A builder of assembly and test machines for small electrical parts needs a compact linear direct drive module for short, fast transfer moves, lying flat or standing upright. Its present stations lose time homing after every stop, so the axis must know its position at power-up. It will be bought on a three-year framework contract. Line fitters must be able to adjust and service it with hand tools.

The maker is a precision machining shop that builds automation axes. All dedicated tools together may cost €60,000, and one fitter assembles each axis at a bench.

| Need | Target or limit |
|---|---|
| Volume; works cost | 500 a year; €1,300 |
| Stroke; payload | 110 mm; 3 kg |
| Force | 115 N continuous, 250 N peak |
| Rated speed, for longer axes to follow | 4 m/s |
| Acceleration, flat, with payload | 40 m/s² |
| Duty; guide life | 60 full strokes a minute; 8,000 km |
| Static load on the table | 1,310 N |
| Repeatability | ±0.02 mm |
| Run-in at either end, loaded, under full force | 0.5 m/s without damage |
| Size with connectors | 360 × 165 × 80 mm |
| Mass | 5.5 kg |
| Surroundings | dry, 10 to 40 °C, dust and fine steel swarf |
| Earthing | EN 60204-1 |

**Fixed interfaces**

- Machine bed: four M5 screws with 9 mm centring sleeves, 200 × 83 mm apart.
- Tooling: M5 threads with 9 mm sleeves, in two rows 85 mm apart, at 0, ±50.5 and ±82.5 mm.
- Ends: M14 × 1.5 for an optional shock absorber.
- Servo drive: 400 V, in a cabinet; M23 six-contact power with thermistor, M12 eight-contact feedback, BiSS C.
- Power lead towards one end of the axis, prepared for the other.

# The design

## What the moves demand

The outermost tooling sleeves reach 82.5 + 4.5 = 87 mm from the middle, so the carriage is 176 mm long. With 110 mm of stroke, two 6 mm buffers and two 12 mm end plates, the axis is 322 mm long.

I budget 2.42 kg for the moving parts, so 5.42 kg moves with the payload.

- Flat, 40 m/s² needs 5.42 × 40 = 217 N. The 250 N peak leaves 33 N for friction.
- Upright, holding takes 5.42 × 9.81 = 53 N.
- A full stroke takes 2√(0.11/40) = 0.105 s. Lying flat, at 60 strokes a minute, the motor works 10.5% of the time.
- Top speed within this stroke is √(40 × 0.11) = 2.1 m/s. The 4 m/s rating matters for longer axes.

## Choosing the layout

| Choice | Taken | Alternative | Why it loses |
|---|---|---|---|
| Motor | iron core over one row of magnets | ironless coil between two rows | no magnetic pull, but 36 magnets of this size where one row needs 18; the cost aim decides |
| Moving half | coils | magnets over a fixed winding | the winding must cover 119 + 110 = 229 mm, 1.9 times the copper and sheets |
| Guide | rollers on the magnet rail's flanks | two bought ball rails | the magnets still need a steel back, so three long steel pieces must be aligned |
| Feedback | absolute magnetic tape | optical scale | a film of oil would blind it |
| Support | extrusion | milled plate | more than half the plate becomes chips |

Moving coils mean moving cables. Both connectors sit on the carriage, so no cable crosses the joint inside the axis.

## One rail, two duties

The C45 rail is 66 × 16 mm. Its top holds the magnets in a channel 0.5 mm deep, and each flank has a groove with two 45° ways. A hollow of 42 × 11.5 mm underneath saves 42 × 11.5 × 298 × 7.85×10⁻⁶ = 1.1 kg. The 4 mm web left above it still carries half a magnet's flux at 5.75 × 0.89 / 4 = 1.3 T; C45 saturates near 2 T.

The support fills part of this hollow with a locating land and two screw ports for the end plates. Ten low-head M4 screws hold the rail.

## Getting 115 N from nine coils

Nine teeth at 12 mm pitch face eight poles at 13.5 mm. The core is 118.75 mm long, and the magnets reach 6 mm beyond it at both ends of travel. The magnets are 4 mm thick under a 0.3 mm stainless cover, with 0.7 mm of air above.

Each coil has 170 turns. With an estimated 0.89 T in the gap, the motor gives 3 × 510 × 0.945 × 0.89 × 0.032 × 1.41 = 58 N/A, so 115 N takes 1.98 A. The teeth saturate on the way to the peak. I expect more than 250 N at 7.5 A, still to be tested.

Heat sets the continuous limit. Nine coils of 1.05 Ω lose 9 × 1.05 × 1.98² = 37 W cold and 53 W at 130 °C. With an estimated 1.7 K/W from winding to air, 40 °C air brings the winding to 40 + 1.7 × 53 = 130 °C, which is where the thermistors trip.

## Carrying load and magnetic pull

I take 900 N as the pull between core and magnets. Eight rollers share it with the table load: (1,310 + 900) / 8 = 276 N along each axis, and as much across it because the ways stand at 45°. The bought 5 × 14 × 7 bearing has a static rating of 950 N. It passes a tilting moment to its 5 mm journal, which bends it with at most 276 × (8.9 − 3.1) / 12.1 = 132 MPa. Quenched and tempered, 42CrMo4 yields at about 900 MPa, but the nut's preload and the notch at the shoulder must still be added to the sum before release. Where the tall far studs enter the carriage, 16.6 mm above the contact with the way, it is 276 × (16.6 − 8.9) / 29.8 = 71 MPa.

Each bearing carries a hardened tyre that touches the ways at 8.9 mm radius, so it turns at 4,300 rpm at 4 m/s. The four near studs are fixed. The four far ones are 0.3 mm eccentric, and a 9 mm spanner sets the play from the side.

Oil-soaked felts behind steel plates wipe and oil the ways at all four corners. A dry felt glued behind each end wall of the carriage sweeps the magnet track ahead of the motor, and one at each end of the read head sweeps the tape.

## Position without homing

The tape's two tracks differ by one pole pair in 256 mm, just over its length, so their phase difference names every place. The head reads it across 0.3 mm and slots set that gap. The board stores the commutation offset. Motor and sensor both act on the carriage itself, so no transmission adds backlash.

## Ends of travel

At 0.5 m/s the loaded carriage brings 0.5 × 5.42 × 0.5² = 0.68 J. The motor adds 250 N × 2 mm = 0.5 J while two buffers give 2 mm. I design the plate for 1,500 N. Each M6 screw then sees 1,500 × 35.5 / 13.5 / 2 = 2.0 kN.

## Pieces and processes at 500 a year

| Pieces | Material | Process and what it asks |
|---|---|---|
| Support profile | 6063-T6 | extruded, seats milled; constant section, stock on the seats |
| Rail | C45 | milled, induction hardened, ground; open grooves |
| Carriage, motor housing, end plates, guide housings, plugs, spacer, head housing | 6061-T6 | milled; end plates, spacer and head housing left bright, the rest anodised; cutter radii in pockets |
| Scale clamps | 7075-T6 | milled, anodised |
| Studs | 42CrMo4 | turned, hexagon milled |
| Roller tyres | 100Cr6 | turned, hardened, ground |
| Laminations | M400-50A | one-stroke compound die |
| Bobbins | PA6-GF30 V0 | moulded with two slides; draft in the opening |
| Buffers | TPU | two-plate mould |
| Track cover, wiper plates | 304 | laser cut; the cover folded |
| Magnet frame, head lid | ABS, 5052-H32 | laser cut |
| Wiper, track and head felts | felt, 3 mm | one steel-rule die for all three shapes |
| Sensor board | FR4 | etched and placed |

Bought parts include the magnets, bearings, tape, connectors, wire, liner paper, thermistors, resins and fasteners. The main dedicated tools are one extrusion die, one stamping die, two moulds and a felt die.

## Assembly against the magnets

1. Screw down the rail, then glue in frame, magnets and cover.
2. Slide on the carriage without its motor, so nothing pulls. Set the eccentrics until each roller just drags, and lock them.
3. Fit the end plates, then the guide housings with their wipers from the sides.
4. Lower the potted motor on three M6 jacking screws and fix it with two M5. The single screw at one end carries 900 / 2 = 450 N, the pair at the other 225 N each.
5. Push in the power hood. Its plug mates with the motor's socket in one straight movement.
6. Lay the tape, and shim and tighten the read head. Stick a hot-surface sign on each long side.

For service, the far housing comes off sideways and opens the eccentrics. Once the power connector, its spacer and the plug behind them are out, the motor jacks out as a unit.

## Check against the brief

The model does not yet have the brake and its lead, the added cooling, the stroke reserve or the mirrored motor tub called for below.

- **Volume and tools:** the processes suit 500 a year; tools not costed. Quotes for the dies and moulds must be added up against €60,000 before release.
- **Works cost:** not costed. The single magnet row, extrusion and standard bearings serve it, but all parts, brake and cooling included, and the fitter's bench time have yet to be priced against €1,300.
- **Stroke:** not assured. 298 − 176 − 2 × 6 = 110 mm between buffers leaves nothing for length tolerances or the growth of a hot carriage. Support and rail must be lengthened by a reserve still to be worked out.
- **Payload:** met on force, 53 N of 115 N upright, but upright use is missed. There is no brake, so an upright carriage drops when force is removed; before release for upright use the axis needs one that holds without power, on a lead of its own, as both connectors are full. Its type, its place and the run of its lead must be worked out.
- **Force:** 250 N to be tested; 115 N continuous missed at 40 °C, where the winding settles at the 130 °C trip with no thermal margin. The carriage nears an estimated 110 °C, so it has a hot-surface sign on each long side, and the manual asks for a fixed guard on the machine around it, as it burns on touch and stays hot after a stop. The feedback connector is rated only to 105 °C, so its temperature is to be tested. The carriage needs more cooling before release, to keep the winding clear of the trip and the connector within its rating; how much surface or moving air that takes must be worked out.
- **4 m/s:** to be tested on a longer rail.
- **40 m/s²:** to be tested with the peak force; flat it needs 217 of the 250 N, plus 4 N for every 0.1 kg of brake or cooling that rides on the carriage. Upright, before friction, it is (250 − 53) / 5.42 = 36 m/s².
- **Duty:** to be tested. Lying flat, 1.98 / √0.105 = 6.1 A during moves brings the winding to its trip in 40 °C air, while 217 N takes 217 / 58 = 3.7 A before saturation; upright, holding the load uses up part of this.
- **Guide life:** estimated 12,000 km, to be tested.
- **Static load:** to be tested. A central load puts 276 N each way on a bearing rated at 950 N, but also tilts it with 276 × (8.9 − 3.1) = 1,600 Nmm. The bearing's safety under both together, and under a load off the middle, must be worked out first.
- **Repeatability:** to be tested once warm. Warming from 40 to 110 °C shifts the outermost tooling by 82.5 × 23×10⁻⁶ × 70 = 0.13 mm; the added cooling must cut this, or the drive correct it.
- **Run-in:** to be tested at 0.5 m/s. A runaway under full force over the whole stroke carries 250 × 0.11 = 28 J and needs the optional absorbers; whether an M14 model can take it must be checked.
- **Size:** 322 × 148 × 69 mm without the mating plugs; to be checked with these, brake, added cooling and stroke reserve, for which the limits leave 38 mm in length, 17 mm in width and 11 mm in height. The upright M12 plug has 80 − 45 = 35 mm above its collar, so an angled one may be needed.
- **Mass:** to be checked with brake and added cooling, which may weigh 0.7 kg together. My budget is 4.18 kg, but the volumes add up to about 4.8 kg without them; a solid rail would break the limit.
- **Surroundings:** to be tested. Steel swarf gathers on the cover and on the magnetic tape, and without felts it would enter the motor's 0.7 mm gap and the read head's 0.3 mm. On a full stroke the track felts push it 18 mm past the last magnet; there, and at the ends of the tape, it must still be wiped off. How well the felts hold back fine swarf is to be tested, and so is their drag, which comes off the 33 N left for friction.
- **Earthing:** threads on carriage and support and a lug in the motor; to be tested.
- **Homing and interfaces:** met; absolute BiSS C position, all given threads and connectors.
- **Power lead at the other end:** partly met. The carriage has the second opening, but the motor tub and its notch must be mirrored.
- **Hand tools:** met for play, wipers and motor, with a 9 mm spanner, hex keys and three long M6 screws; play is set with the motor out, as in step 2. The track felts wear too; they are glued in, and a fitter reaches them only with the motor out.

design.py (build123d, millimetres) builds the pieces and their assembly, and ends with product, the parts list, where each made piece names the folder of its shop programs. Its other words: bodies: what moves as one, the first standing still; joins: how the copies of a body hold; joints: a tree, each at 0 in the pose drawn; stops: copies that meet at the end of a range; couples: gears, screws, belts and cables; cables: drawn only; order: each copy with the way it comes from, and how far; show: about six seconds of the product at work; stands: false if it is held, hung or bolted down; mounted: what a wall, door or bench holds; in_place: wound, tied or threaded where it sits; carries: the load of its use; yearly: how many are made in a year; spec: the ratings, loads, sizes and flows of such a product; drives: what moves each axis; tools: tool points with their payload; tolerances: datums, sizes and fits that matter, by piece. Part 1 of 2:

FILE: design.py
"""Linear direct drive module: an iron-core linear motor on a roller-guided steel rail, 110 mm stroke."""
import math

from build123d import *


# ---------------------------------------------------------------- standard parts
PITCH = {2: 0.4, 3: 0.5, 4: 0.7, 5: 0.8, 6: 1.0}
CLEAR = {2: 2.4, 3: 3.4, 4: 4.5, 5: 5.5, 6: 6.6}
CAP_HEAD = {2: (3.8, 1.5), 3: (5.5, 2.5), 4: (7, 3), 5: (8.5, 4), 6: (10, 5)}  # ISO 4762: head, key
SUNK_HEAD = 6.72  # ISO 10642 M3
LEAD_IN = 0.3
SLEEVE_D, SLEEVE_DEPTH = 9, 2  # H7 seat of a 9 mm centring sleeve

# ---------------------------------------------------------------- main sizes
STROKE = 110
CARRIAGE_L = 176
BUFFER_L = 6
PROFILE_L = STROKE + CARRIAGE_L + 2 * BUFFER_L
CARRIAGE_AT = 5  # from the middle of the stroke
ENDS = (-1, 1)
CORNERS = [(way, side) for side in (-1, 1) for way in ENDS]

# ---------------------------------------------------------------- support profile
SEAT_Z = 10
BASE_NEAR = -63.5
BASE_FAR = 48
DECK = 2.5
FOOT_Y = 35.5  # inner edge of the outer feet
RIB_W, HAUNCH = 8, 3  # under the rail screws
LAND_H, LAND_PLAY = 1.5, 0.15  # the rail is pushed against one flank of it
PORT_Y, PORT_Z = 13, 13.5
PORT_BOSS, PORT_THREAD = 12, 17
SLOT_Z, SLOT_MOUTH, SLOT_W, SLOT_LIP, SLOT_DEPTH = 4, 2.6, 4, 1, 3.3  # for a reference switch
MOUNT_X, MOUNT_Y, MOUNT_BORE, MOUNT_DEPTH = 100, 41.5, 10, 5  # the carriage uncovers each pair at the other end of its stroke
MOUNT_HOLES = [(i * MOUNT_X, s * MOUNT_Y) for s in (-1, 1) for i in (-1, 1)]
DOWEL_D, DOWEL_L, DOWEL_Z, DOWEL_HOLE, DOWEL_PLAY, DOWEL_GRIP = 4, 10, 5, 6, 0.03, 0.03
DOWEL_SLOT = 0.8  # one dowel of each pair only clocks its plate
BOND_X, BOND_Z, BOND_THREAD = 120, 5, 8  # M4 earthing point of the fixed link, on the far side
RELIEF_L, RELIEF_R, RELIEFS = 180, 6.5, [(-58, -31), (31, 45)]  # pockets in the outer feet, from y to y

# ---------------------------------------------------------------- rail and magnet track
RAIL_W, RAIL_H, RAIL_EDGE = 66, 16, 1
RAIL_TOP = SEAT_Z + RAIL_H
WAY_Z, WAY_MOUTH, WAY_DEPTH = 18.5, 10, 2.8  # flank groove with two ways at 45 degrees
WAY_FLOOR = WAY_MOUTH - 2 * WAY_DEPTH
FLARE_L, FLARE = 6, 1  # at the rail's ends each way falls back, to lead the rollers in
HOLLOW_W, HOLLOW_H, HOLLOW_R = 42, 11.5, 1
TRACK_W, TRACK_SUNK = 37, 0.5
TRACK_Z = RAIL_TOP - TRACK_SUNK
RAIL_PITCH, RAIL_SCREW_Y, RAIL_BORE, RAIL_BORE_DEPTH, CAP_T = 60, 25.5, 7.5, 4.1, 1.1
CAP_GRIP, LOW_HEAD = 0.15, 2.8  # a 7.65 cap over a DIN 7984 screw
RAIL_HOLES = [(i * RAIL_PITCH, s * RAIL_SCREW_Y) for s in (-1, 1) for i in range(-2, 3)]
POLE_PITCH, MAGNETS = 13.5, 18  # north and south up in turn
MAGNET_L, MAGNET_W, MAGNET_T, MAGNET_PLAY = 11.5, 32, 4, 0.4
MAGNET_X = [(i - (MAGNETS - 1) / 2) * POLE_PITCH for i in range(MAGNETS)]
TRACK_L = PROFILE_L - 0.4
FRAME_W, FRAME_T = 35.8, 3
COVER_W, COVER_T, COVER_R = TRACK_W - 0.2, 0.3, 0.4
COVER_H = MAGNET_T + COVER_T
COVER_LIFT = 0.3  # the edges stop short of the channel's floor, so the cover lies on the magnets

# ---------------------------------------------------------------- end plates
PLATE_T, PLATE_W, PLATE_H = 12, 92, 63
PLATE_CUT_W, PLATE_CUT_H = 7, 10
ABSORBER_D, ABSORBER_PITCH, ABSORBER_Z = 14, 1.5, 48  # M14 x 1.5 for a shock absorber
PLATE_BORE, PLATE_BORE_DEPTH, PLATE_BEVEL = 11, 7, 0.5

# ---------------------------------------------------------------- scale
SCALE_Y, SCALE_L, SCALE_W, SCALE_T = -57.5, 255, 10, 1.5
CLAMP_L, CLAMP_W, CLAMP_T, CLAMP_TONGUE, CLAMP_SQUEEZE = 24, 12, 2.5, 7, 0.1
CLAMP_SCREW = 10  # from the profile's end
CLAMP_HOLES = [(s * (PROFILE_L / 2 - CLAMP_SCREW), SCALE_Y) for s in (-1, 1)]

# ---------------------------------------------------------------- carriage (x from its middle, y from the rail's, z from the floor)
NEAR, FAR, UNDER, TOP = -48, 51, 26.5, 69
END = CARRIAGE_L / 2
TUNNEL_W, TUNNEL_Z = 52, 31
END_WALL, POCKET_Z, POCKET_R = 4, 52, 6.5
REBATE_L, REBATE_H = 154, 5.5  # under the far side, where a 9 mm spanner passes over the rail to the eccentric studs
SIDE_POCKET_L, SIDE_POCKET_W, SIDE_POCKET_Y, SIDE_POCKET_Z = 68, 12, 42, 52
TABLE_X, TABLE_Y, TABLE_THREAD = (-82.5, -50.5, 0, 50.5, 82.5), 42.5, 12
TABLE_HOLES = [(x, s * TABLE_Y) for s in (-1, 1) for x in TABLE_X]
SOCKET_D, SOCKET_DEPTH, SOCKET_Y, SOCKET_Z = 12, 9, 34, 52.5  # H7, for 12 mm centring sleeves
BUFFER_Y, BUFFER_Z, BUFFER_BASE, BUFFER_TIP = 35, 35.5, 9.5, 6.5
STEM_D, STEM_L, STEM_GRIP, STEM_BARB, BUFFER_CORE = 5, 6, 0.3, 0.15, 2.5
FLUTE_L, FLUTE_W, FLUTE_DEPTH, FLUTE_Z, FLUTE_PITCH = 60, 6, 0.6, 57.4, 7.2
VENT_L, VENT_W, VENT_Z = 22, 6, 43
RACK_POINT, RACK_D, RACK_DEPTH, RACK_RIM = (-36.5, 49.5), 5, 6, 0.7  # a plain hole for the anodising rack's contact; its rim stays bright
EARTH_POINT, EARTH_THREAD = (-52, 47), 8  # M5, on the far side
OIL_D, OIL_Y, OIL_Z = 2, 36, 28.7  # a hole under each buffer leads oil to the wiper's felts
KEY_X, KEY_Z, KEY_D, KEY_NECK, KEY_R = 65, 54, 20, 13, 2.2
KEY_DEPTH, KEY_PLAY, LEAD_BORE = 20, 0.1, 14.5
FLANGE_W, FLANGE_R, FLANGE_PITCH, FLANGE_THREAD = 25, 1, 19.8, 8  # M23 flange
FLANGE_HOLES = [(i * FLANGE_PITCH / 2, j * FLANGE_PITCH / 2) for i in (-1, 1) for j in (-1, 1)]
SPACER_T = 6
NAME_W, NAME_H, NAME_Z, FILM = 40, 12, 52, 0.2
WARNING_SIDE, WARNING_AT = 25, (30, 33)  # on an end plate, since the felts sweep the whole track
HOT_NEAR, HOT_FAR = (-65, 25), (0, 51.5)  # hot-surface signs, on the left guide housing and on the carriage's far side

# ---------------------------------------------------------------- guide
ROLLER_X, ROLLER_Y = (-62.5, -42, 42, 62.5), 40
BEARING_BORE, BEARING_D, BEARING_B = 5, 14, 7  # 30/5-2RS
BEARING_RACE, BEARING_SEAL, SEAL_SUNK = 7.2, 12.2, 0.3
BEARING_Z = WAY_Z - BEARING_B / 2
ROLLER_D, ROLLER_B, ROLLER_LIP, ROLLER_GRIP = 19, 8.4, 12.4, 0.015  # a tyre pressed on the bearing
ROLLER_BAND = 0.003  # each way on the tyre's ground bore, so that it grips every bearing and pinches none
CROWN_R, TOUCH_H = 25, 3.1  # each crowned flank touches its way this far from the middle
TOUCH_R = ROLLER_Y - RAIL_W / 2 + WAY_MOUTH / 2 - TOUCH_H
ECCENTRIC = 0.3
SPIGOT_D, SPIGOT_L, SPIGOT_PLAY, SPIGOT_THREAD = 7, 8, 0.02, 7
COLLAR_D, COLLAR_T, COLLAR_FLATS, SHOULDER_D, STUD_TIP = 10, 3.3, 9, 7, 3.2  # the tips clear a mounting screw on a washer by 0.8
STUD_SHOULDER = UNDER - BEARING_Z - BEARING_B
STUD_END = UNDER - BEARING_Z + STUD_TIP
STUD_BORE, STUD_BORE_DEPTH = 7.5, 4.5
HIDDEN_SEAT = 39.5  # under the keyhole plugs
NEAR_STUDS, FAR_STUDS = ([(x, side * ROLLER_Y) for x in ROLLER_X] for side in (-1, 1))
STUD_HOLES = NEAR_STUDS + FAR_STUDS
HIDDEN_STUDS = [NEAR_STUDS[0], NEAR_STUDS[-1]]
OPEN_STUDS = [p for p in STUD_HOLES if p not in HIDDEN_STUDS]
HOUSING_L, HOUSING_T, HOUSING_Z0, HOUSING_Z1, HOUSING_EDGE = 49, 4, 14.5, 41, 0.6
HOUSING_SCREW_X, HOUSING_SCREW_Z, HOUSING_BORE, HOUSING_BORE_DEPTH, HOUSING_THREAD = (45.5, 85), 34.5, 4, 2.2, 3.9
BAY_DEPTH, BAY_Z = 2.2, 24  # room for the rollers in a near housing
WIPER_T, WIPER_H, WIPER_BACK, WIPER_GAP, WIPER_SUNK = 2.5, 12, 6, 0.6, 0.5
FELT_T, FELTS, FELT_PRESS, RING_D, RING_T = 3, 2, 0.3, 6, 5  # the screw clamps a steel ring inside the felts
TRACK_FELT_W, TRACK_FELT_TOP, TRACK_FELT_PLAY, HEAD_FELT_H = 38, 42, 0.2, 10  # they keep swarf from the motor and the read head
BLOCK_L, BLOCK_Y = 7, 34  # carries a wiper
BLOCK_END = END - WIPER_SUNK - WIPER_T - RING_T
LIP_Y = ROLLER_Y + WIPER_BACK + 0.1  # the wiper's back edge lies against this lip and cannot turn
OIL_X = BLOCK_END + RING_T / 2
FAR_L, FAR_T, FAR_Z1, FAR_SCREW_X, FAR_SCREW_Z, FAR_THREAD = 168, 3, 39, 80, 35, 6

# ---------------------------------------------------------------- motor: nine teeth over eight poles
MOTOR_L, MOTOR_W, MOTOR_R, MOTOR_BACK, MOTOR_PLAY = 150, 66, 4, 8, 0.1
MOTOR_SUNK = 0.2  # the motor's back lies under the table, so that tooling seats on the carriage alone
LEDGE_Z, MOTOR_TOP = TOP - MOTOR_BACK, TOP - MOTOR_SUNK
PLUG_L = -NEAR - MOTOR_W / 2 - MOTOR_PLAY
MOTOR_SCREWS, MOTOR_BORE, MOTOR_BORE_DEPTH = [(-67, 15), (67, -15)], 10, 5.5
JACK_HOLES = [(-67, 25), (-67, -25), (67, 0)]
AIR_GAP = 0.7
FACE_Z = TRACK_Z + COVER_H + AIR_GAP
TUB_L, TUB_W, TUB_R, TUB_PLAY = 124, 54, 6.5, 0.3
ROOM_L, ROOM_W, ROOM_R, SEAT_L = 120, 49, 4.2, 119.4
LOBE_FROM, LOBE_TO, LOBE_R = 32, 68, POCKET_R - TUB_PLAY  # the tub's near wall bulges out to carry the socket
LOBE_Y = POCKET_R - MOTOR_W / 2 - MOTOR_PLAY
LOBE_FACE = LOBE_Y - LOBE_R
TEETH, TOOTH_W, TOOTH_H, YOKE_H, ROOT_R = 9, 5, 29.5, 6.5, 0.25
TOOTH_PITCH = POLE_PITCH * 8 / TEETH
TOOTH_X = [(i - (TEETH - 1) / 2) * TOOTH_PITCH for i in range(TEETH)]
END_TOOTH_X, END_TOOTH_W, END_TOOTH_H = 17 * POLE_PITCH / 4, 4, 24.5  # 17 half poles apart against cogging
CORE_L = 2 * END_TOOTH_X + END_TOOTH_W
SHEETS, SHEET_T, STACK_PLAY = 64, 0.5, 0.2
STACK = SHEETS * SHEET_T
ROOT_Z = FACE_Z + TOOTH_H
PIN_D, PIN_L, PIN_X, PIN_Z = 3, 40, (-36, 0, 36), 4  # above the teeth's roots
BOBBIN_H, BOBBIN_WALL, BOBBIN_R, BOBBIN_DRAFT = 28.8, 0.8, 0.3, 0.5  # a layer takes 43 turns of the thickest grade 2 wire
BOBBIN_PLAY, BOBBIN_END_PLAY = 0.2, 0.5
BARREL_L, BARREL_W, BARREL_R, WINDING = 7.1, 34.5, 1, 2.25  # four layers of wire, 0.62 over its enamel
COIL_L, COIL_W = BARREL_L + 2 * WINDING, BARREL_W + 2 * WINDING
CHEEK_W = COIL_W + 2  # the bobbin's flanges
PHASE_PITCH = 3 * TOOTH_PITCH
PHASE_X = [i * PHASE_PITCH for i in (-1, 0, 1)]
PAPER_T, PAPER_W, PAPER_GAP, PAPER_PLAY = 0.13, COIL_W + 6, 0.04, 0.6
BOBBIN_Z = ROOT_Z - PAPER_T - BOBBIN_H
LUG_X, LUG_Y, LUG_T, LUG_L, LUG_THREAD, WASHER_T = 42, -27, 0.8, 11, 6, 0.4
PTC_D, PTC_L, PTC_Z = 2.5, 6, 46
PTC_Y = -(COIL_W + PTC_D) / 2
LANE_Y = -23.5  # the leads run along the coils here

# ---------------------------------------------------------------- motor socket and plug, M12 M-coded, 5 + PE, on the keyhole's axis
INLET_D, INLET_L, INLET_BORE, INLET_DEPTH = 12, 13, 8.3, 8  # passes down the keyhole's neck
INLET_TAIL, INLET_TAIL_L, INLET_FLAT, INLET_R, INLET_PLAY = 10, 3.5, 4.2, 2.1, 0.05
CONTACT_D, CONTACT_L = 1, 6
CONTACTS = [(2.6 * math.sin(math.radians(60 * i)), 2.6 * math.cos(math.radians(60 * i))) for i in range(6)]
GRIP_D, GRIP_IN, GRIP_OUT, NOSE_D, NOSE_L = 13.9, 6, 8, 8.1, 7.5  # the plug, in and out of the hood's spigot

# ---------------------------------------------------------------- power connector, M23 x 1 angled receptacle with a loose flange
M23_FLANGE, M23_COLLAR, M23_COLLAR_Z, M23_NECK, M23_REACH = 3, 22, 9, 20, 25.5
M23_SPIGOT, M23_SPIGOT_PLAY, M23_WAY, M23_LOCK_Z = 16, 0.06, 14, 6
M23_LOCK_X = (M23_SPIGOT - M23_SPIGOT_PLAY) / 2 + 3  # the top of an M3 x 3 whose tip bears on the spigot
M23_MOUTH, M23_BACK, M23_BARREL, M23_BORE = -43, 13, 25.5, 19
M23_DISH_X, M23_SCREW_X = -3.5, 8.5  # on the wiring lid
M23_THREAD, M23_INSERT = (M23_MOUTH + 6, M23_MOUTH + 13.5), (-33, -19)
M23_PINS = [(0, 0)] + [(5.5 * math.sin(math.radians(72 * i)), 5.5 * math.cos(math.radians(72 * i))) for i in range(5)]
M23_PIN_TIP, M23_PIN_TAIL = -42.5, -15

# ---------------------------------------------------------------- read head
HEAD_L, HEAD_T, HEAD_TOP, HEAD_GAP, FOIL = 70, 15, 42.5, 0.3, 0.1
HEAD_Z = SEAT_Z + SCALE_T + HEAD_GAP + FOIL
HEAD_Y, HEAD_FRONT = NEAR - HEAD_T / 2, NEAR - HEAD_T
HEAD_SCREWS, HEAD_BORE, HEAD_BORE_DEPTH, HEAD_ADJUST = [(-13, 35.8), (26.5, 35.8)], 10, 6, 1
LID_X, LID_Z, LID_T, LID_R, LID_PLAY = -22, 29, 1, 3.2, 0.15
STEP_L, STEP_W, STEP_H, STEP_R = 64, 13, 2.3, 2.2  # the board's seat, with room for a bed of glue
WELL_L, WELL_W, WELL_Z = 62, 10, 28
HATCH_X, HATCH_L, HATCH_Z, HATCH_H = 7, 24, 35.5, 10  # under the lid, for pouring the resin
BOARD_L, BOARD_W, BOARD_T, BOARD_X = 52, 12.8, 1, 3
SENSOR_H = 1  # with its solder; it hangs under the board, flush with the sole
BOARD_Z = HEAD_Z + SENSOR_H + BOARD_T
PARTS_H, PLUG_X, PLUG_ROOM = 2, 17, (7, 9.5, 6.5)  # Molex Pico-Clasp, six ways
M12_X, M12_H, M12_COLLAR, M12_COLLAR_H = -27.5, 13, 13.5, 2.5  # M12 x 1, A-coded
M12_Y = HEAD_Y - 0.75  # a plug 15 across clears the carriage
M12_TAIL_D, M12_TAIL_PITCH, M12_TAIL_L = 10, 0.75, 6

ABOVE = (Align.CENTER, Align.CENTER, Align.MIN)
BELOW = (Align.CENTER, Align.CENTER, Align.MAX)


# ================================================================ features; holes go down from the current locations
def bore(d, depth, lead_in=0.0):
    Cylinder(d / 2, depth, align=BELOW, mode=Mode.SUBTRACT)
    if lead_in:
        Cone(d / 2, d / 2 + lead_in, lead_in, align=BELOW, mode=Mode.SUBTRACT)


def drilled_depth(size, thread):
    return thread + 2 * PITCH[size]


def tapped(size, thread):
    bore(size, thread)
    bore(size - PITCH[size], drilled_depth(size, thread))


def level(z, up=1):
    return Plane(origin=(0, 0, z), x_dir=(1, 0, 0), z_dir=(0, 0, up))


def flank(y):
    """A face toward -y; its sketch axes are x and z."""
    return Plane.XZ.offset(-y)


def far_flank(y):
    """A face toward +y; its sketch axes are -x and z."""
    return Plane(origin=(0, y, 0), x_dir=(-1, 0, 0), z_dir=(0, 1, 0))


def end_face(x, way):
    return Plane(origin=(x, 0, 0), x_dir=(0, way, 0), z_dir=(way, 0, 0))


def both_sides(half):
    return half + [(-y, z) for y, z in reversed(half)]


# ================================================================ fixed link
def base_outline(stock=0.0):
    """The extruded section, with machining stock on the seats and the locating land."""
    seat, land, roof = SEAT_Z + stock, HOLLOW_W / 2 - LAND_PLAY + stock, SEAT_Z + LAND_H
    rib_in, rib_out, web = RAIL_SCREW_Y - RIB_W / 2, RAIL_SCREW_Y + RIB_W / 2, roof - DECK
    upper = [(land, seat), (land, roof)]
    lower = [(-FOOT_Y, 0), (-FOOT_Y, SEAT_Z - DECK), (-rib_out, SEAT_Z - DECK), (-rib_out, 0), (-rib_in, 0), (-rib_in, web - HAUNCH), (HAUNCH - rib_in, web)]
    slot = [(0, SLOT_MOUTH / 2), (SLOT_LIP, SLOT_MOUTH / 2), (SLOT_LIP, SLOT_W / 2), (SLOT_DEPTH, SLOT_W / 2)]
    slot += [(d, -h) for d, h in reversed(slot)]
    return [(BASE_NEAR, 0), *both_sides(lower), (BASE_FAR, 0), (BASE_FAR, seat), *both_sides(upper), (BASE_NEAR, seat),
            *[(BASE_NEAR + d, SLOT_Z + h) for d, h in slot]]


def base_section(stock=0.0):
    with BuildSketch() as section:
        Polygon(*base_outline(stock), align=None)
        with Locations((-PORT_Y, PORT_Z), (PORT_Y, PORT_Z)):  # closed screw ports at the core size of M6
            Circle(PORT_BOSS / 2)
            Circle((6 - PITCH[6]) / 2, mode=Mode.SUBTRACT)
    return section.sketch


def make_support_profile():
    with BuildPart() as profile:
        extrude(Plane.YZ * base_section(), amount=PROFILE_L / 2, both=True)
        with Locations(level(SEAT_Z)):
            with Locations(*MOUNT_HOLES):
                bore(MOUNT_BORE, MOUNT_DEPTH, LEAD_IN)
                bore(CLEAR[5], SEAT_Z)
            with Locations(*RAIL_HOLES):
                bore(4, SEAT_Z)
            with Locations(*CLAMP_HOLES):
                bore(3, SEAT_Z)
        with Locations(level(0, -1)), Locations(*MOUNT_HOLES):
            bore(SLEEVE_D, SLEEVE_DEPTH, LEAD_IN)
        with BuildSketch():
            for y0, y1 in RELIEFS:
                with Locations((0, (y0 + y1) / 2)):
                    RectangleRounded(RELIEF_L, y1 - y0, RELIEF_R)
        extrude(amount=SEAT_Z - DECK, mode=Mode.SUBTRACT)
        with Locations(*[end_face(s * PROFILE_L / 2, s) for s in (-1, 1)]):
            with Locations((-PORT_Y, PORT_Z), (PORT_Y, PORT_Z)):
                bore(6, PORT_THREAD)
            with Locations((-RAIL_SCREW_Y, DOWEL_Z), (RAIL_SCREW_Y, DOWEL_Z)):
                bore(DOWEL_D - DOWEL_GRIP, DOWEL_HOLE, LEAD_IN)
        with Locations(far_flank(BASE_FAR)), Locations((-BOND_X, BOND_Z)):
            tapped(4, BOND_THREAD)
    return profile.part


def make_rail():
    side, way = RAIL_W / 2, WAY_Z - SEAT_Z
    half = [(HOLLOW_W / 2, HOLLOW_H), (HOLLOW_W / 2, LEAD_IN), (HOLLOW_W / 2 + LEAD_IN, 0), (side - RAIL_EDGE, 0), (side, RAIL_EDGE),
            (side, way - WAY_MOUTH / 2), (side - WAY_DEPTH, way - WAY_FLOOR / 2), (side - WAY_DEPTH, way + WAY_FLOOR / 2), (side, way + WAY_MOUTH / 2),
            (side, RAIL_H - RAIL_EDGE), (side - RAIL_EDGE, RAIL_H), (TRACK_W / 2, RAIL_H), (TRACK_W / 2, RAIL_H - TRACK_SUNK)]
    with BuildPart() as rail:
        with BuildSketch(Plane.YZ) as section:
            Polygon(*both_sides(half), align=None)
            fillet(section.vertices().filter_by(lambda v: abs(v.Y - HOLLOW_H) < 1e-6), HOLLOW_R)
        extrude(amount=PROFILE_L / 2, both=True)
        for end, out in CORNERS:
            for x, flare in ((PROFILE_L / 2 - FLARE_L, 0), (PROFILE_L / 2, FLARE)):
                with BuildSketch(Plane.YZ.offset(end * x)), Locations((out * (side - WAY_DEPTH), way)):
                    Trapezoid(WAY_MOUTH + 2 * flare, WAY_DEPTH, 45, rotation=90 * out, align=(Align.CENTER, Align.MAX))
            loft(ruled=True, mode=Mode.SUBTRACT)
        with Locations(level(RAIL_H)), Locations(*RAIL_HOLES):
            bore(RAIL_BORE, RAIL_BORE_DEPTH)
            bore(CLEAR[4], RAIL_H)
    return rail.part


def make_rail_cap():
    with BuildPart() as cap:
        Cylinder((RAIL_BORE + CAP_GRIP) / 2, CAP_T, align=BELOW)
    return cap.part


def make_magnet():
    with BuildPart() as magnet:
        Box(MAGNET_L, MAGNET_W, MAGNET_T, align=ABOVE)
        chamfer(magnet.edges().filter_by(Axis.Z), 0.3)
    return magnet.part


def make_magnet_frame():
    with BuildPart() as frame:
        with BuildSketch():
            Rectangle(TRACK_L, FRAME_W)
            with GridLocations(POLE_PITCH, 0, MAGNETS, 1):
                Rectangle(MAGNET_L + MAGNET_PLAY, MAGNET_W + MAGNET_PLAY, mode=Mode.SUBTRACT)
        extrude(amount=FRAME_T)
    return frame.part


def make_track_cover():
    with BuildPart() as cover:
        with BuildSketch(Plane.YZ) as section:
            Rectangle(COVER_W, COVER_H, align=(Align.CENTER, Align.MIN))
            fillet(section.vertices().group_by(Axis.Y)[-1], COVER_R + COVER_T)
            Rectangle(COVER_W - 2 * COVER_T, MAGNET_T, align=(Align.CENTER, Align.MIN), mode=Mode.SUBTRACT)
            fillet(section.vertices().filter_by(lambda v: abs(v.Y - MAGNET_T) < 1e-6), COVER_R)
            Rectangle(TRACK_W, COVER_LIFT, align=(Align.CENTER, Align.MIN), mode=Mode.SUBTRACT)
        extrude(amount=TRACK_L / 2, both=True)
    return cover.part


PLATE_OUTLINE = both_sides([(PLATE_W / 2, 0), (PLATE_W / 2, PLATE_H - PLATE_CUT_H), (PLATE_W / 2 - PLATE_CUT_W, PLATE_H)])


def make_end_plate():
    """The inner face lies at x = 0."""
    with BuildPart() as plate:
        with BuildSketch(Plane.YZ):
            Polygon(*PLATE_OUTLINE, align=None)
        extrude(amount=PLATE_T)
        with Locations(end_face(PLATE_T, 1), end_face(0, -1)), Locations((0, ABSORBER_Z)):
            bore(ABSORBER_D, PLATE_T, PLATE_BEVEL)
        with Locations(end_face(PLATE_T, 1)), Locations((-PORT_Y, PORT_Z), (PORT_Y, PORT_Z)):
            bore(PLATE_BORE, PLATE_BORE_DEPTH, PLATE_BEVEL)
            bore(CLEAR[6], PLATE_T)
        with Locations(end_face(0, -1)), Locations((-RAIL_SCREW_Y, DOWEL_Z), (RAIL_SCREW_Y, DOWEL_Z)):
            bore(DOWEL_D + DOWEL_PLAY, DOWEL_HOLE, LEAD_IN)
        with BuildSketch(end_face(0, -1)), Locations((RAIL_SCREW_Y, DOWEL_Z)):
            SlotCenterToCenter(DOWEL_SLOT, DOWEL_D + DOWEL_PLAY)
        extrude(amount=-DOWEL_HOLE, mode=Mode.SUBTRACT)
    return plate.part


def make_scale_tape():
    """Its ends are drawn as the clamps squeeze them."""
    with BuildPart() as tape:
        Box(SCALE_L, SCALE_W, SCALE_T, align=ABOVE)
        with Locations(level(SCALE_T)), GridLocations(PROFILE_L - CLAMP_L, 0, 2, 1):
            Box(CLAMP_L, CLAMP_W, CLAMP_SQUEEZE, align=BELOW, mode=Mode.SUBTRACT)
    return tape.part


def make_scale_clamp():
    """The screw stands at the origin; the tongue points to -x and presses on the tape."""
    with BuildPart() as clamp:
        with Locations((CLAMP_SCREW, 0)):
            Box(CLAMP_L, CLAMP_W, CLAMP_T, align=(Align.MAX, Align.CENTER, Align.MIN))
        with Locations((CLAMP_SCREW - CLAMP_L, 0)):
            Box(CLAMP_TONGUE, CLAMP_W, SCALE_T - CLAMP_SQUEEZE, align=(Align.MIN, Align.CENTER, Align.MIN), mode=Mode.SUBTRACT)
        with Locations(level(CLAMP_T)):
            bore(CLEAR[3], CLAMP_T, (SUNK_HEAD - CLEAR[3]) / 2)
    return clamp.part


# ================================================================ carriage
def keyhole(play=0.0, above=0.0):
    """The outline of a connector's keyhole about its circle's centre."""
    with BuildSketch() as outline:
        Circle(KEY_D / 2 - play)
        Rectangle(KEY_NECK - 2 * play, TOP - KEY_Z + above, align=(Align.CENTER, Align.MIN))
        fillet(outline.vertices().filter_by(lambda v: 1 < v.Y < KEY_D / 2), KEY_R + play)
    return outline.sketch


def motor_window():
    """The opening for the tub, with a notch in one ledge for its lobe."""
    with BuildSketch() as window:
        RectangleRounded(TUB_L + 2 * TUB_PLAY, MOTOR_W + 2 * MOTOR_PLAY, POCKET_R)
        with Locations((LOBE_TO / 2, LOBE_Y)):
            SlotCenterToCenter(LOBE_TO, 2 * POCKET_R)
        fillet(window.vertices().sort_by_distance((TUB_L / 2, LOBE_Y + POCKET_R, 0))[0], ROOM_R - TUB_PLAY)
    return window.sketch


def make_carriage():
    with BuildPart() as body:
        with Locations((0, (NEAR + FAR) / 2, UNDER)):
            Box(CARRIAGE_L, FAR - NEAR, TOP - UNDER, align=ABOVE)

        # The motor's window, with a ledge at each end
        with BuildSketch(level(TOP)):
            RectangleRounded(MOTOR_L + 2 * MOTOR_PLAY, MOTOR_W + 2 * MOTOR_PLAY, MOTOR_R + MOTOR_PLAY)
        extrude(amount=-MOTOR_BACK, mode=Mode.SUBTRACT)
        extrude(level(TOP) * motor_window(), amount=TOP - UNDER, dir=(0, 0, -1), mode=Mode.SUBTRACT)

        # Tunnel over the magnet track, rebate for the spanner, and pockets that lighten the carriage
        with Locations((0, 0, UNDER)):
            Box(CARRIAGE_L, TUNNEL_W, TUNNEL_Z - UNDER, align=ABOVE, mode=Mode.SUBTRACT)
            Box(REBATE_L, FAR, REBATE_H, align=(Align.CENTER, Align.MIN, Align.MIN), mode=Mode.SUBTRACT)
        with BuildSketch(level(UNDER)):
            RectangleRounded(CARRIAGE_L - 2 * END_WALL, TUNNEL_W, POCKET_R)
        extrude(amount=POCKET_Z - UNDER, mode=Mode.SUBTRACT)
        with BuildSketch(level(UNDER)), Locations((0, SIDE_POCKET_Y)):
            RectangleRounded(SIDE_POCKET_L, SIDE_POCKET_W, ROOM_R)
        extrude(amount=SIDE_POCKET_Z - UNDER, mode=Mode.SUBTRACT)

        # Table, roller studs and motor screws
        with Locations(level(TOP)):
            with Locations(*TABLE_HOLES):
                bore(SLEEVE_D, SLEEVE_DEPTH)
                tapped(5, TABLE_THREAD)
            with Locations(*OPEN_STUDS):
                bore(STUD_BORE, STUD_BORE_DEPTH)
            with Locations(*HIDDEN_STUDS):
                bore(STUD_BORE, TOP - HIDDEN_SEAT)
            with Locations(*STUD_HOLES):
                bore(CLEAR[4], TOP - UNDER)
        with Locations(level(LEDGE_Z)), Locations(*MOTOR_SCREWS):
            bore(5, LEDGE_Z - POCKET_Z)
        for z, studs in ((UNDER, NEAR_STUDS), (UNDER + REBATE_H, FAR_STUDS)):
            with Locations(level(z, -1)), Locations(*[(x, -y) for x, y in studs]):
                bore(SPIGOT_D, SPIGOT_L + 0.5, LEAD_IN)
        with Locations(level(UNDER, -1)), GridLocations(2 * OIL_X, 2 * OIL_Y, 2, 2):
            bore(OIL_D, OIL_Z + OIL_D - UNDER)

        # Near side: a keyhole and flange threads at each end, flutes, vent, and threads for head and housings
        for x in (-KEY_X, KEY_X):
            extrude(flank(NEAR) * Pos(x, KEY_Z) * keyhole(above=1), amount=PLUG_L + 1, dir=(0, 1, 0), mode=Mode.SUBTRACT)
        with BuildSketch(flank(NEAR)), Locations((0, FLUTE_Z)), GridLocations(0, FLUTE_PITCH, 1, 3):
            SlotOverall(FLUTE_L, FLUTE_W)
        extrude(amount=-FLUTE_DEPTH, mode=Mode.SUBTRACT)
        with BuildSketch(flank(NEAR)), Locations((0, VENT_Z)):
            SlotOverall(VENT_L, VENT_W)
        extrude(amount=-PLUG_L, mode=Mode.SUBTRACT)
        with Locations(flank(NEAR)):
            with Locations((-KEY_X, KEY_Z), (KEY_X, KEY_Z)):
                bore(KEY_D, KEY_DEPTH)
                with Locations(*FLANGE_HOLES):
                    tapped(3, FLANGE_THREAD)
            with Locations(*HEAD_SCREWS):
                bore(5, PLUG_L)
            with Locations(*[(s * x, HOUSING_SCREW_Z) for s in (-1, 1) for x in HOUSING_SCREW_X]):
                tapped(2, HOUSING_THREAD)
            with Locations(RACK_POINT):
                bore(RACK_D, RACK_DEPTH, RACK_RIM)

        # Far side: threads for the housing and the earth lead
        with Locations(far_flank(FAR)):
            with Locations((-FAR_SCREW_X, FAR_SCREW_Z), (FAR_SCREW_X, FAR_SCREW_Z)):
                tapped(3, FAR_THREAD)
            with Locations((-EARTH_POINT[0], EARTH_POINT[1])):
                tapped(5, EARTH_THREAD)

        # Ends: sockets, buffer seats and oil holes
        with Locations(end_face(-END, -1), end_face(END, 1)):
            with Locations((-SOCKET_Y, SOCKET_Z), (SOCKET_Y, SOCKET_Z)):
                bore(SOCKET_D, SOCKET_DEPTH, LEAD_IN)
            with Locations((-BUFFER_Y, BUFFER_Z), (BUFFER_Y, BUFFER_Z)):
                bore(STEM_D, STEM_L + 1, LEAD_IN)
            with Locations((-OIL_Y, OIL_Z), (OIL_Y, OIL_Z)):
                bore(OIL_D, END - OIL_X + OIL_D, LEAD_IN)
    return body.part


def make_blank_plug():
    with BuildPart() as plug:
        extrude(keyhole(KEY_PLAY), amount=-PLUG_L)
    return plug.part


def make_lead_plug():
    with BuildPart() as plug:
        extrude(keyhole(KEY_PLAY), amount=-PLUG_L)
        with Locations(level(0), level(-PLUG_L, -1)):
            bore(LEAD_BORE, PLUG_L, LEAD_IN)
    return plug.part


def make_connector_spacer():
    with BuildPart() as spacer:
        with BuildSketch():
            RectangleRounded(FLANGE_W, FLANGE_W, FLANGE_R)
            Circle(LEAD_BORE / 2, mode=Mode.SUBTRACT)
            with Locations(*FLANGE_HOLES):
                Circle(CLEAR[3] / 2, mode=Mode.SUBTRACT)
        extrude(amount=SPACER_T)
    return spacer.part


def make_buffer():
    with BuildPart() as buffer:
        with BuildSketch(Plane.XZ) as section:
            stem = (STEM_D + STEM_GRIP) / 2
            Polygon((0, BUFFER_L), (BUFFER_TIP / 2, BUFFER_L), (BUFFER_BASE / 2, 0), (stem, 0), (stem, 0.2 - STEM_L / 2), (stem + STEM_BARB, -STEM_L / 2), (stem - 0.5, -STEM_L),
                    (BUFFER_CORE / 2, -STEM_L), (BUFFER_CORE / 2 - 0.15, BUFFER_L / 2), (0, BUFFER_L / 2), align=None)
            fillet(section.vertices().group_by(Axis.Y)[-1].sort_by(Axis.X)[-1], 0.5)
        revolve(axis=Axis.Z)
    return buffer.part


# ================================================================ guide
def collar_hexagon():
    """Two of its flats face along the rail, for a spanner that comes from the side."""
    with BuildSketch() as hexagon:
        RegularPolygon(COLLAR_FLATS / 2, 6, major_radius=False, rotation=30)
    return hexagon.sketch


def stud(offset, rise):
    """The collar bears on the carriage at z = 0 and is taller by rise; the bearing's journal is offset along x and ends in an M5 thread."""
    hexagon = collar_hexagon()
    with BuildPart() as part:
        Cylinder((SPIGOT_D - SPIGOT_PLAY) / 2, SPIGOT_L, align=ABOVE)
        chamfer(part.edges().sort_by(Axis.Z)[-1], LEAD_IN)
        with BuildSketch():
            Circle(COLLAR_D / 2)
            add(hexagon, mode=Mode.INTERSECT)
        extrude(amount=-COLLAR_T - rise)
        with Locations((offset, 0)):
            Cylinder(SHOULDER_D / 2, STUD_SHOULDER + rise, align=BELOW)
            Cylinder((BEARING_BORE - SPIGOT_PLAY) / 2, STUD_END + rise, align=BELOW)
        chamfer(part.edges().sort_by(Axis.Z)[0], 0.5)
        with Locations(level(SPIGOT_L)):
            tapped(4, SPIGOT_THREAD)
    return part.part


def make_fixed_stud():
    return stud(0, 0)


def make_eccentric_stud():
    return stud(ECCENTRIC, REBATE_H)


def crown_centre(side):
    """Of the upper or lower flank's arc, as radius and height."""
    lean = CROWN_R * math.cos(math.radians(45))
    return TOUCH_R - lean, side * (TOUCH_H - lean)


def make_roller():
    """About its middle. The rim clears the groove's floor; the lip under the bearing takes the magnets' pull, and the press fit a load that lifts."""
    with BuildPart() as roller:
        with BuildSketch(Plane.XZ):
            Rectangle(ROLLER_D / 2, ROLLER_B, align=(Align.MIN, Align.CENTER))
            for side in (-1, 1):
                with Locations(crown_centre(side)):
                    Circle(CROWN_R, mode=Mode.INTERSECT)
        revolve(axis=Axis.Z)
        with Locations(level(ROLLER_B / 2)):
            bore(BEARING_D - ROLLER_GRIP, (ROLLER_B + BEARING_B) / 2, LEAD_IN)
            bore(ROLLER_LIP, ROLLER_B)
    return roller.part


def make_roller_outer_ring():
    with BuildPart() as ring:
        Cylinder(BEARING_D / 2, BEARING_B, align=ABOVE)
        chamfer(ring.edges().filter_by(GeomType.CIRCLE), 0.2)
        with Locations(level(BEARING_B), level(0, -1)):
            bore(BEARING_SEAL, SEAL_SUNK)
            bore(BEARING_RACE, BEARING_B)
    return ring.part


def make_roller_inner_ring():
    with BuildPart() as ring:
        with BuildSketch():
            Circle(BEARING_RACE / 2)
            Circle(BEARING_BORE / 2, mode=Mode.SUBTRACT)
        extrude(amount=BEARING_B)
    return ring.part


def wiper_block(way, side, back):
    """The block that carries a wiper and the lip that clocks it; back is where they meet their housing's plate."""
    with BuildPart() as block:
        with BuildSketch(level(HOUSING_Z0)):
            for x, y in ((BLOCK_END, BLOCK_Y), (END, LIP_Y)):
                with Locations((way * (BLOCK_END - BLOCK_L + x) / 2, side * (y + back) / 2)):
                    Rectangle(x - BLOCK_END + BLOCK_L, back - y)
        extrude(amount=UNDER - HOUSING_Z0)
        with Locations(end_face(way * BLOCK_END, way)), Locations((way * side * ROLLER_Y, WAY_Z)):
            bore(3, BLOCK_L)
    return block.part


def make_right_guide_housing():
    block = wiper_block(1, -1, -NEAR)
    with BuildPart() as housing:
        with Locations((END, NEAR, HOUSING_Z0)):
            Box(HOUSING_L, HOUSING_T, HOUSING_Z1 - HOUSING_Z0, align=(Align.MAX, Align.MAX, Align.MIN))
        chamfer(housing.faces().sort_by(Axis.Y)[0].edges(), HOUSING_EDGE)
        with Locations((BLOCK_END - BLOCK_L, NEAR, HOUSING_Z0)):
            Box(HOUSING_L, BAY_DEPTH, BAY_Z - HOUSING_Z0, align=(Align.MAX, Align.MAX, Align.MIN), mode=Mode.SUBTRACT)
        fillet(housing.edges().filter_by(Axis.Y).sort_by_distance((BLOCK_END - BLOCK_L, NEAR, BAY_Z))[0], ROOM_R)
        add(block)
        with Locations(flank(NEAR - HOUSING_T)), Locations(*[(x, HOUSING_SCREW_Z) for x in HOUSING_SCREW_X]):
            bore(HOUSING_BORE, HOUSING_BORE_DEPTH)
            bore(CLEAR[2], HOUSING_T)
    return housing.part


def make_left_guide_housing():
    with BuildPart() as housing:
        add(mirror(make_right_guide_housing(), Plane.YZ, mode=Mode.PRIVATE))
    return housing.part


def make_far_guide_housing():
    """It comes off sideways with both its wipers, and lays the eccentric studs and their rollers open."""
    blocks = [wiper_block(way, 1, FAR) for way in ENDS]
    with BuildPart() as housing:
        with Locations((0, FAR, HOUSING_Z0)):
            Box(FAR_L, FAR_T, FAR_Z1 - HOUSING_Z0, align=(Align.CENTER, Align.MIN, Align.MIN))
        add(blocks)
        with Locations(far_flank(FAR + FAR_T)), Locations((-FAR_SCREW_X, FAR_SCREW_Z), (FAR_SCREW_X, FAR_SCREW_Z)):
            bore(CLEAR[3], FAR_T)
    return housing.part


def wiper_outline(gap, top=WIPER_H / 2):
    """About its screw; the tongue points to -x, into the rail's groove."""
    side = RAIL_W / 2 - ROLLER_Y + gap
    shift = gap * (math.sqrt(2) - 1)
    tongue = [(side, WAY_MOUTH / 2 - shift), (side - WAY_DEPTH, WAY_FLOOR / 2 - shift)]
    return [(WIPER_BACK, top), (side, top), *tongue, *[(x, -y) for x, y in reversed(tongue)], (side, -WIPER_H / 2), (WIPER_BACK, -WIPER_H / 2)]


FELT_OUTLINE = wiper_outline(-FELT_PRESS, UNDER - WAY_Z)  # up to the carriage's oil hole


def make_wiper_felt():
    with BuildPart() as felt:
        with BuildSketch():
            Polygon(*FELT_OUTLINE, align=None)
            Circle(RING_D / 2, mode=Mode.SUBTRACT)
        extrude(amount=FELT_T / 2, both=True)
    return felt.part


def make_wiper_plate():
    with BuildPart() as plate:
        with BuildSketch():
            Polygon(*wiper_outline(WIPER_GAP), align=None)
        extrude(amount=WIPER_T)
        with Locations(level(WIPER_T)):
            bore(CLEAR[3], WIPER_T, (SUNK_HEAD - CLEAR[3]) / 2)
    return plate.part


def make_track_felt():
    """Glued behind an end wall of the carriage. It is drawn as the track presses it, and cut longer by FELT_PRESS."""
    foot = TUNNEL_W / 2 - TRACK_FELT_PLAY
    half = [(TRACK_FELT_W / 2, TRACK_FELT_TOP), (TRACK_FELT_W / 2, TUNNEL_Z), (foot, TUNNEL_Z), (foot, RAIL_TOP), (TRACK_W / 2, RAIL_TOP), (TRACK_W / 2, TRACK_Z + COVER_H)]
    with BuildPart() as felt:
        with BuildSketch(Plane.YZ):
            Polygon(*both_sides(half), align=None)
        extrude(amount=FELT_T / 2, both=True)
    return felt.part


def make_head_felt():
    """Glued to an end of the read head. It is drawn as the tape presses it, and cut longer by FELT_PRESS."""
    with BuildPart() as felt:
        Box(FELT_T, SCALE_W, HEAD_FELT_H, align=ABOVE)
    return felt.part


def make_wiper_ring():
    with BuildPart() as ring:
        with BuildSketch():
            Circle(RING_D / 2)
            Circle(1.6, mode=Mode.SUBTRACT)
        extrude(amount=RING_T)
    return ring.part


# ================================================================ motor
def lobed(length, width, radius, lobe, start):
    """A rounded rectangle whose near side ramps out at start into a lobe with a round end."""
    x, y, ramp = length / 2, width / 2, lobe - LOBE_Y - width / 2
    corners, bends = [(x, y), (-x, y), (-x, -y)], [(start, -y), (start + ramp, LOBE_Y - lobe)]
    with BuildSketch() as outline:
        Polygon(*corners, *bends, (LOBE_TO, LOBE_Y - lobe), (LOBE_TO, LOBE_Y + lobe), (x, LOBE_Y + lobe), align=None)
        for places, r in ((corners, radius), ([*bends, (x, LOBE_Y + lobe)], ROOM_R)):
            fillet([outline.vertices().sort_by_distance((*place, 0))[0] for place in places], r)
        with Locations((LOBE_TO, LOBE_Y)):
            Circle(lobe)
    return outline.sketch


def tub_outline():
    return lobed(TUB_L, TUB_W, TUB_R, LOBE_R, LOBE_FROM)


def room_outline():
    return lobed(ROOM_L, ROOM_W, ROOM_R, ROOM_R, LOBE_FROM + 1)


def inlet_tail(play=0.0):
    """The socket's tail and its hole; the flat clocks the contacts."""
    with BuildSketch() as tail:
        Circle(INLET_TAIL / 2 - play)
        with Locations((INLET_FLAT - play, 0)):
            Rectangle(INLET_TAIL, INLET_TAIL, align=(Align.MIN, Align.CENTER), mode=Mode.SUBTRACT)
        fillet(tail.vertices().filter_by(lambda v: abs(v.X - INLET_FLAT + play) < 1e-6), INLET_R - play)
    return tail.sketch


def make_motor_housing():
    """With its socket in and its pin holes stopped, the tub holds the resin."""
    with BuildPart() as housing:
        with BuildSketch(level(LEDGE_Z)):
            RectangleRounded(MOTOR_L, MOTOR_W, MOTOR_R)
        extrude(amount=MOTOR_TOP - LEDGE_Z)
        extrude(level(FACE_Z) * tub_outline(), amount=LEDGE_Z - FACE_Z, dir=(0, 0, 1))
        extrude(level(FACE_Z) * room_outline(), amount=TOOTH_H, dir=(0, 0, 1), mode=Mode.SUBTRACT)
        with BuildSketch(level(ROOT_Z)):  # the yoke's seat, with relieved corners
            Rectangle(SEAT_L, STACK + STACK_PLAY)
            with GridLocations(SEAT_L - 2 * ROOM_R, 0, 2, 1):
                SlotCenterToCenter(STACK + STACK_PLAY, 2 * ROOM_R, rotation=90)
        extrude(amount=YOKE_H, mode=Mode.SUBTRACT)
        extrude(flank(LOBE_FACE) * Pos(KEY_X, KEY_Z) * inlet_tail(), amount=LOBE_R, dir=(0, 1, 0), mode=Mode.SUBTRACT)
        with Locations(level(TOP)):
            with Locations(*MOTOR_SCREWS):
                bore(MOTOR_BORE, MOTOR_BORE_DEPTH)
                bore(CLEAR[5], MOTOR_BACK)
            with Locations(*JACK_HOLES):
                bore(6, MOTOR_BACK)
        with Locations(flank(-MOTOR_W / 2)), Locations(*[(x, ROOT_Z + PIN_Z) for x in PIN_X]):
            bore(PIN_D, MOTOR_W)
        with Locations(level(ROOT_Z, -1)), Locations((LUG_X, -LUG_Y)):
            tapped(3, LUG_THREAD)
    return housing.part


def lamination_outline():
    """The teeth's roots lie on y = 0 and their tips point to -y."""
    teeth = [(-END_TOOTH_X, END_TOOTH_W, END_TOOTH_H), *[(x, TOOTH_W, TOOTH_H) for x in TOOTH_X], (END_TOOTH_X, END_TOOTH_W, END_TOOTH_H)]
    comb = [p for x, w, h in teeth for p in ((x - w / 2, 0), (x - w / 2, -h), (x + w / 2, -h), (x + w / 2, 0))]
    return [(-CORE_L / 2, YOKE_H), *comb[1:-1], (CORE_L / 2, YOKE_H)]


def make_lamination():
    with BuildPart() as sheet:
        with BuildSketch() as comb:
            Polygon(*lamination_outline(), align=None)
            fillet(comb.vertices(), ROOT_R)
            with Locations(*[(x, PIN_Z) for x in PIN_X]):
                Circle(PIN_D / 2, mode=Mode.SUBTRACT)
        extrude(amount=SHEET_T)
    return sheet.part


def bobbin_core(way):
    """The upper or lower half of the tooth's opening, drafted from the middle."""
    with BuildPart() as core:
        with BuildSketch(level(BOBBIN_H / 2, way)):
            RectangleRounded(TOOTH_W + BOBBIN_PLAY, STACK + BOBBIN_END_PLAY, BOBBIN_R)
        extrude(amount=BOBBIN_H / 2, taper=-BOBBIN_DRAFT)
    return core.part


def barrel_edges(part):
    """Where the barrel meets the flanges."""
    return part.edges().filter_by(lambda e: abs(abs(e.center().Z - BOBBIN_H / 2) - BOBBIN_H / 2 + BOBBIN_WALL) < 1e-6
                                  and abs(e.center().X) < BARREL_L / 2 + 0.1 and abs(e.center().Y) < BARREL_W / 2 + 0.1)


def make_bobbin():
    cores = [bobbin_core(way) for way in ENDS]
    with BuildPart() as bobbin:
        with BuildSketch():
            RectangleRounded(BARREL_L, BARREL_W, BARREL_R)
        extrude(amount=BOBBIN_H)
        with BuildSketch(level(0), level(BOBBIN_H - BOBBIN_WALL)):
            RectangleRounded(COIL_L, CHEEK_W, BARREL_R + WINDING)
        extrude(amount=BOBBIN_WALL)
        fillet(barrel_edges(bobbin), BOBBIN_R)
        add(cores, mode=Mode.SUBTRACT)
    return bobbin.part


def make_coil():
    with BuildPart() as coil:
        with BuildSketch(level(BOBBIN_WALL)):
            RectangleRounded(COIL_L, COIL_W, BARREL_R + WINDING)
            RectangleRounded(BARREL_L, BARREL_W, BARREL_R, mode=Mode.SUBTRACT)
        extrude(amount=BOBBIN_H - 2 * BOBBIN_WALL)
        fillet(barrel_edges(coil), BOBBIN_R)
    return coil.part


def make_phase_insulator():
    """A folded liner round one phase's three coils. It covers the yoke and stands 3 beyond the wire: the way over surfaces is 4 to the core and 3 to the next phase."""
    with BuildPart() as paper:
        Box(PHASE_PITCH - PAPER_GAP, PAPER_W, TOOTH_H, align=BELOW)
        with Locations(level(-PAPER_T)):
            Box(PHASE_PITCH - PAPER_GAP - 2 * PAPER_T, PAPER_W, TOOTH_H, align=BELOW, mode=Mode.SUBTRACT)
        with GridLocations(TOOTH_PITCH, 0, 3, 1):
            Box(TOOTH_W + PAPER_PLAY, STACK + PAPER_PLAY, PAPER_T, align=BELOW, mode=Mode.SUBTRACT)
    return paper.part


def make_thermistor():
    with BuildPart() as bead:
        Cylinder(PTC_D / 2, PTC_L, rotation=(0, 90, 0))
        fillet(bead.edges().filter_by(GeomType.CIRCLE), 0.5)
    return bead.part

def make_potting():
    with BuildPart() as resin:
        extrude(level(FACE_Z) * room_outline(), amount=TOOTH_H, dir=(0, 0, 1))
        with Locations((0, 0, ROOT_Z)):  # teeth, coils and liners
            with GridLocations(TOOTH_PITCH, 0, TEETH, 1):
                Box(TOOTH_W, STACK, TOOTH_H, align=BELOW, mode=Mode.SUBTRACT)
            with GridLocations(2 * END_TOOTH_X, 0, 2, 1):
                Box(END_TOOTH_W + 2 * ROOT_R, STACK, END_TOOTH_H, align=BELOW, mode=Mode.SUBTRACT)
            Box(3 * PHASE_PITCH, COIL_W, ROOT_Z - BOBBIN_Z, align=BELOW, mode=Mode.SUBTRACT)
            Box(3 * PHASE_PITCH, PAPER_W, PAPER_T, align=BELOW, mode=Mode.SUBTRACT)
            with GridLocations(PHASE_PITCH, 0, 4, 1):
                Box(2 * PAPER_T + PAPER_GAP, PAPER_W, TOOTH_H, align=BELOW, mode=Mode.SUBTRACT)
        with Locations(level(BOBBIN_Z), level(BOBBIN_Z + BOBBIN_H - BOBBIN_WALL)):
            Box(3 * PHASE_PITCH, CHEEK_W, BOBBIN_WALL, align=ABOVE, mode=Mode.SUBTRACT)
        with Locations(*[(x, PTC_Y, PTC_Z) for x in PHASE_X]):
            Box(PTC_L, PTC_D, PTC_D, mode=Mode.SUBTRACT)
        with Locations((LUG_X, LUG_Y, ROOT_Z)):  # earth screw and lug
            bore(6, 3)
            Box(LUG_L, 3.2, 3.2, align=(Align.MIN, Align.CENTER, Align.MAX), mode=Mode.SUBTRACT)
        extrude(flank(LOBE_FACE) * Pos(KEY_X, KEY_Z) * inlet_tail(INLET_PLAY), amount=INLET_TAIL_L, dir=(0, 1, 0), mode=Mode.SUBTRACT)
    return resin.part


def make_motor_socket():
    """Its shoulder lies at z = 0."""
    with BuildPart() as socket:
        Cylinder(INLET_D / 2, INLET_L, align=ABOVE)
        chamfer(socket.edges().sort_by(Axis.Z)[-1], 0.5)
        extrude(inlet_tail(INLET_PLAY), amount=INLET_TAIL_L, dir=(0, 0, -1))
        with Locations(level(INLET_L)):
            bore(INLET_BORE, INLET_DEPTH, 0.5)
        with Locations(level(INLET_L - INLET_DEPTH)):
            with Locations(*CONTACTS):
                Cylinder(CONTACT_D / 2, CONTACT_L, align=ABOVE)
            with Locations((INLET_BORE / 2, 0)):  # the coding's key
                Box(1.4, 1, INLET_DEPTH - 1, align=ABOVE)
    return socket.part


def make_motor_plug():
    """The end of the hood's spigot lies at z = 0; the nose points to -z."""
    with BuildPart() as plug:
        with Locations(level(GRIP_IN)):
            Cylinder(GRIP_D / 2, GRIP_IN + GRIP_OUT, align=BELOW)
        with Locations(level(-GRIP_OUT)):
            Cylinder(NOSE_D / 2, NOSE_L, align=BELOW)
        chamfer(plug.edges().filter_by(GeomType.CIRCLE).sort_by(SortBy.RADIUS)[-2:] + [plug.edges().sort_by(Axis.Z)[0]], LEAD_IN)
        with Locations(level(-GRIP_OUT - NOSE_L, -1)):
            with Locations(*CONTACTS):
                bore(CONTACT_D, CONTACT_L)
            with Locations((INLET_BORE / 2, 0)):
                Box(1.6, 1.2, NOSE_L, align=BELOW, mode=Mode.SUBTRACT)
    return plug.part


def make_earth_lug():
    with BuildPart() as lug:
        with BuildSketch():
            Circle(2.75)
            Rectangle(LUG_L, 3, align=(Align.MIN, Align.CENTER))
            Circle(1.6, mode=Mode.SUBTRACT)
        extrude(amount=LUG_T)
        with Locations((LUG_L, 0, 1.6)):
            Cylinder(1.6, 5, rotation=(0, 90, 0), align=BELOW)
    return lug.part


# ================================================================ power connector: flange on z = 0, mouth toward -x
M23_AXIS = Axis((0, 0, M23_REACH), (1, 0, 0))
M23_SECTION = Plane(origin=(0, 0, M23_REACH), x_dir=(1, 0, 0), z_dir=(0, 0, 1))


def make_power_flange():
    with BuildPart() as flange:
        with BuildSketch():
            RectangleRounded(FLANGE_W, FLANGE_W, FLANGE_R)
            with Locations(*FLANGE_HOLES):
                Circle(1.6, mode=Mode.SUBTRACT)
        extrude(amount=M23_FLANGE)
        with Locations(level(M23_FLANGE)):
            Cone(M23_COLLAR / 2, M23_NECK / 2, M23_COLLAR_Z - M23_FLANGE, align=ABOVE)
        with Locations(level(M23_COLLAR_Z)):
            bore(M23_SPIGOT, M23_COLLAR_Z, LEAD_IN)
        with Locations(end_face(M23_COLLAR / 2, 1)), Locations((0, M23_LOCK_Z)):
            bore(3, M23_COLLAR / 2)
    return flange.part
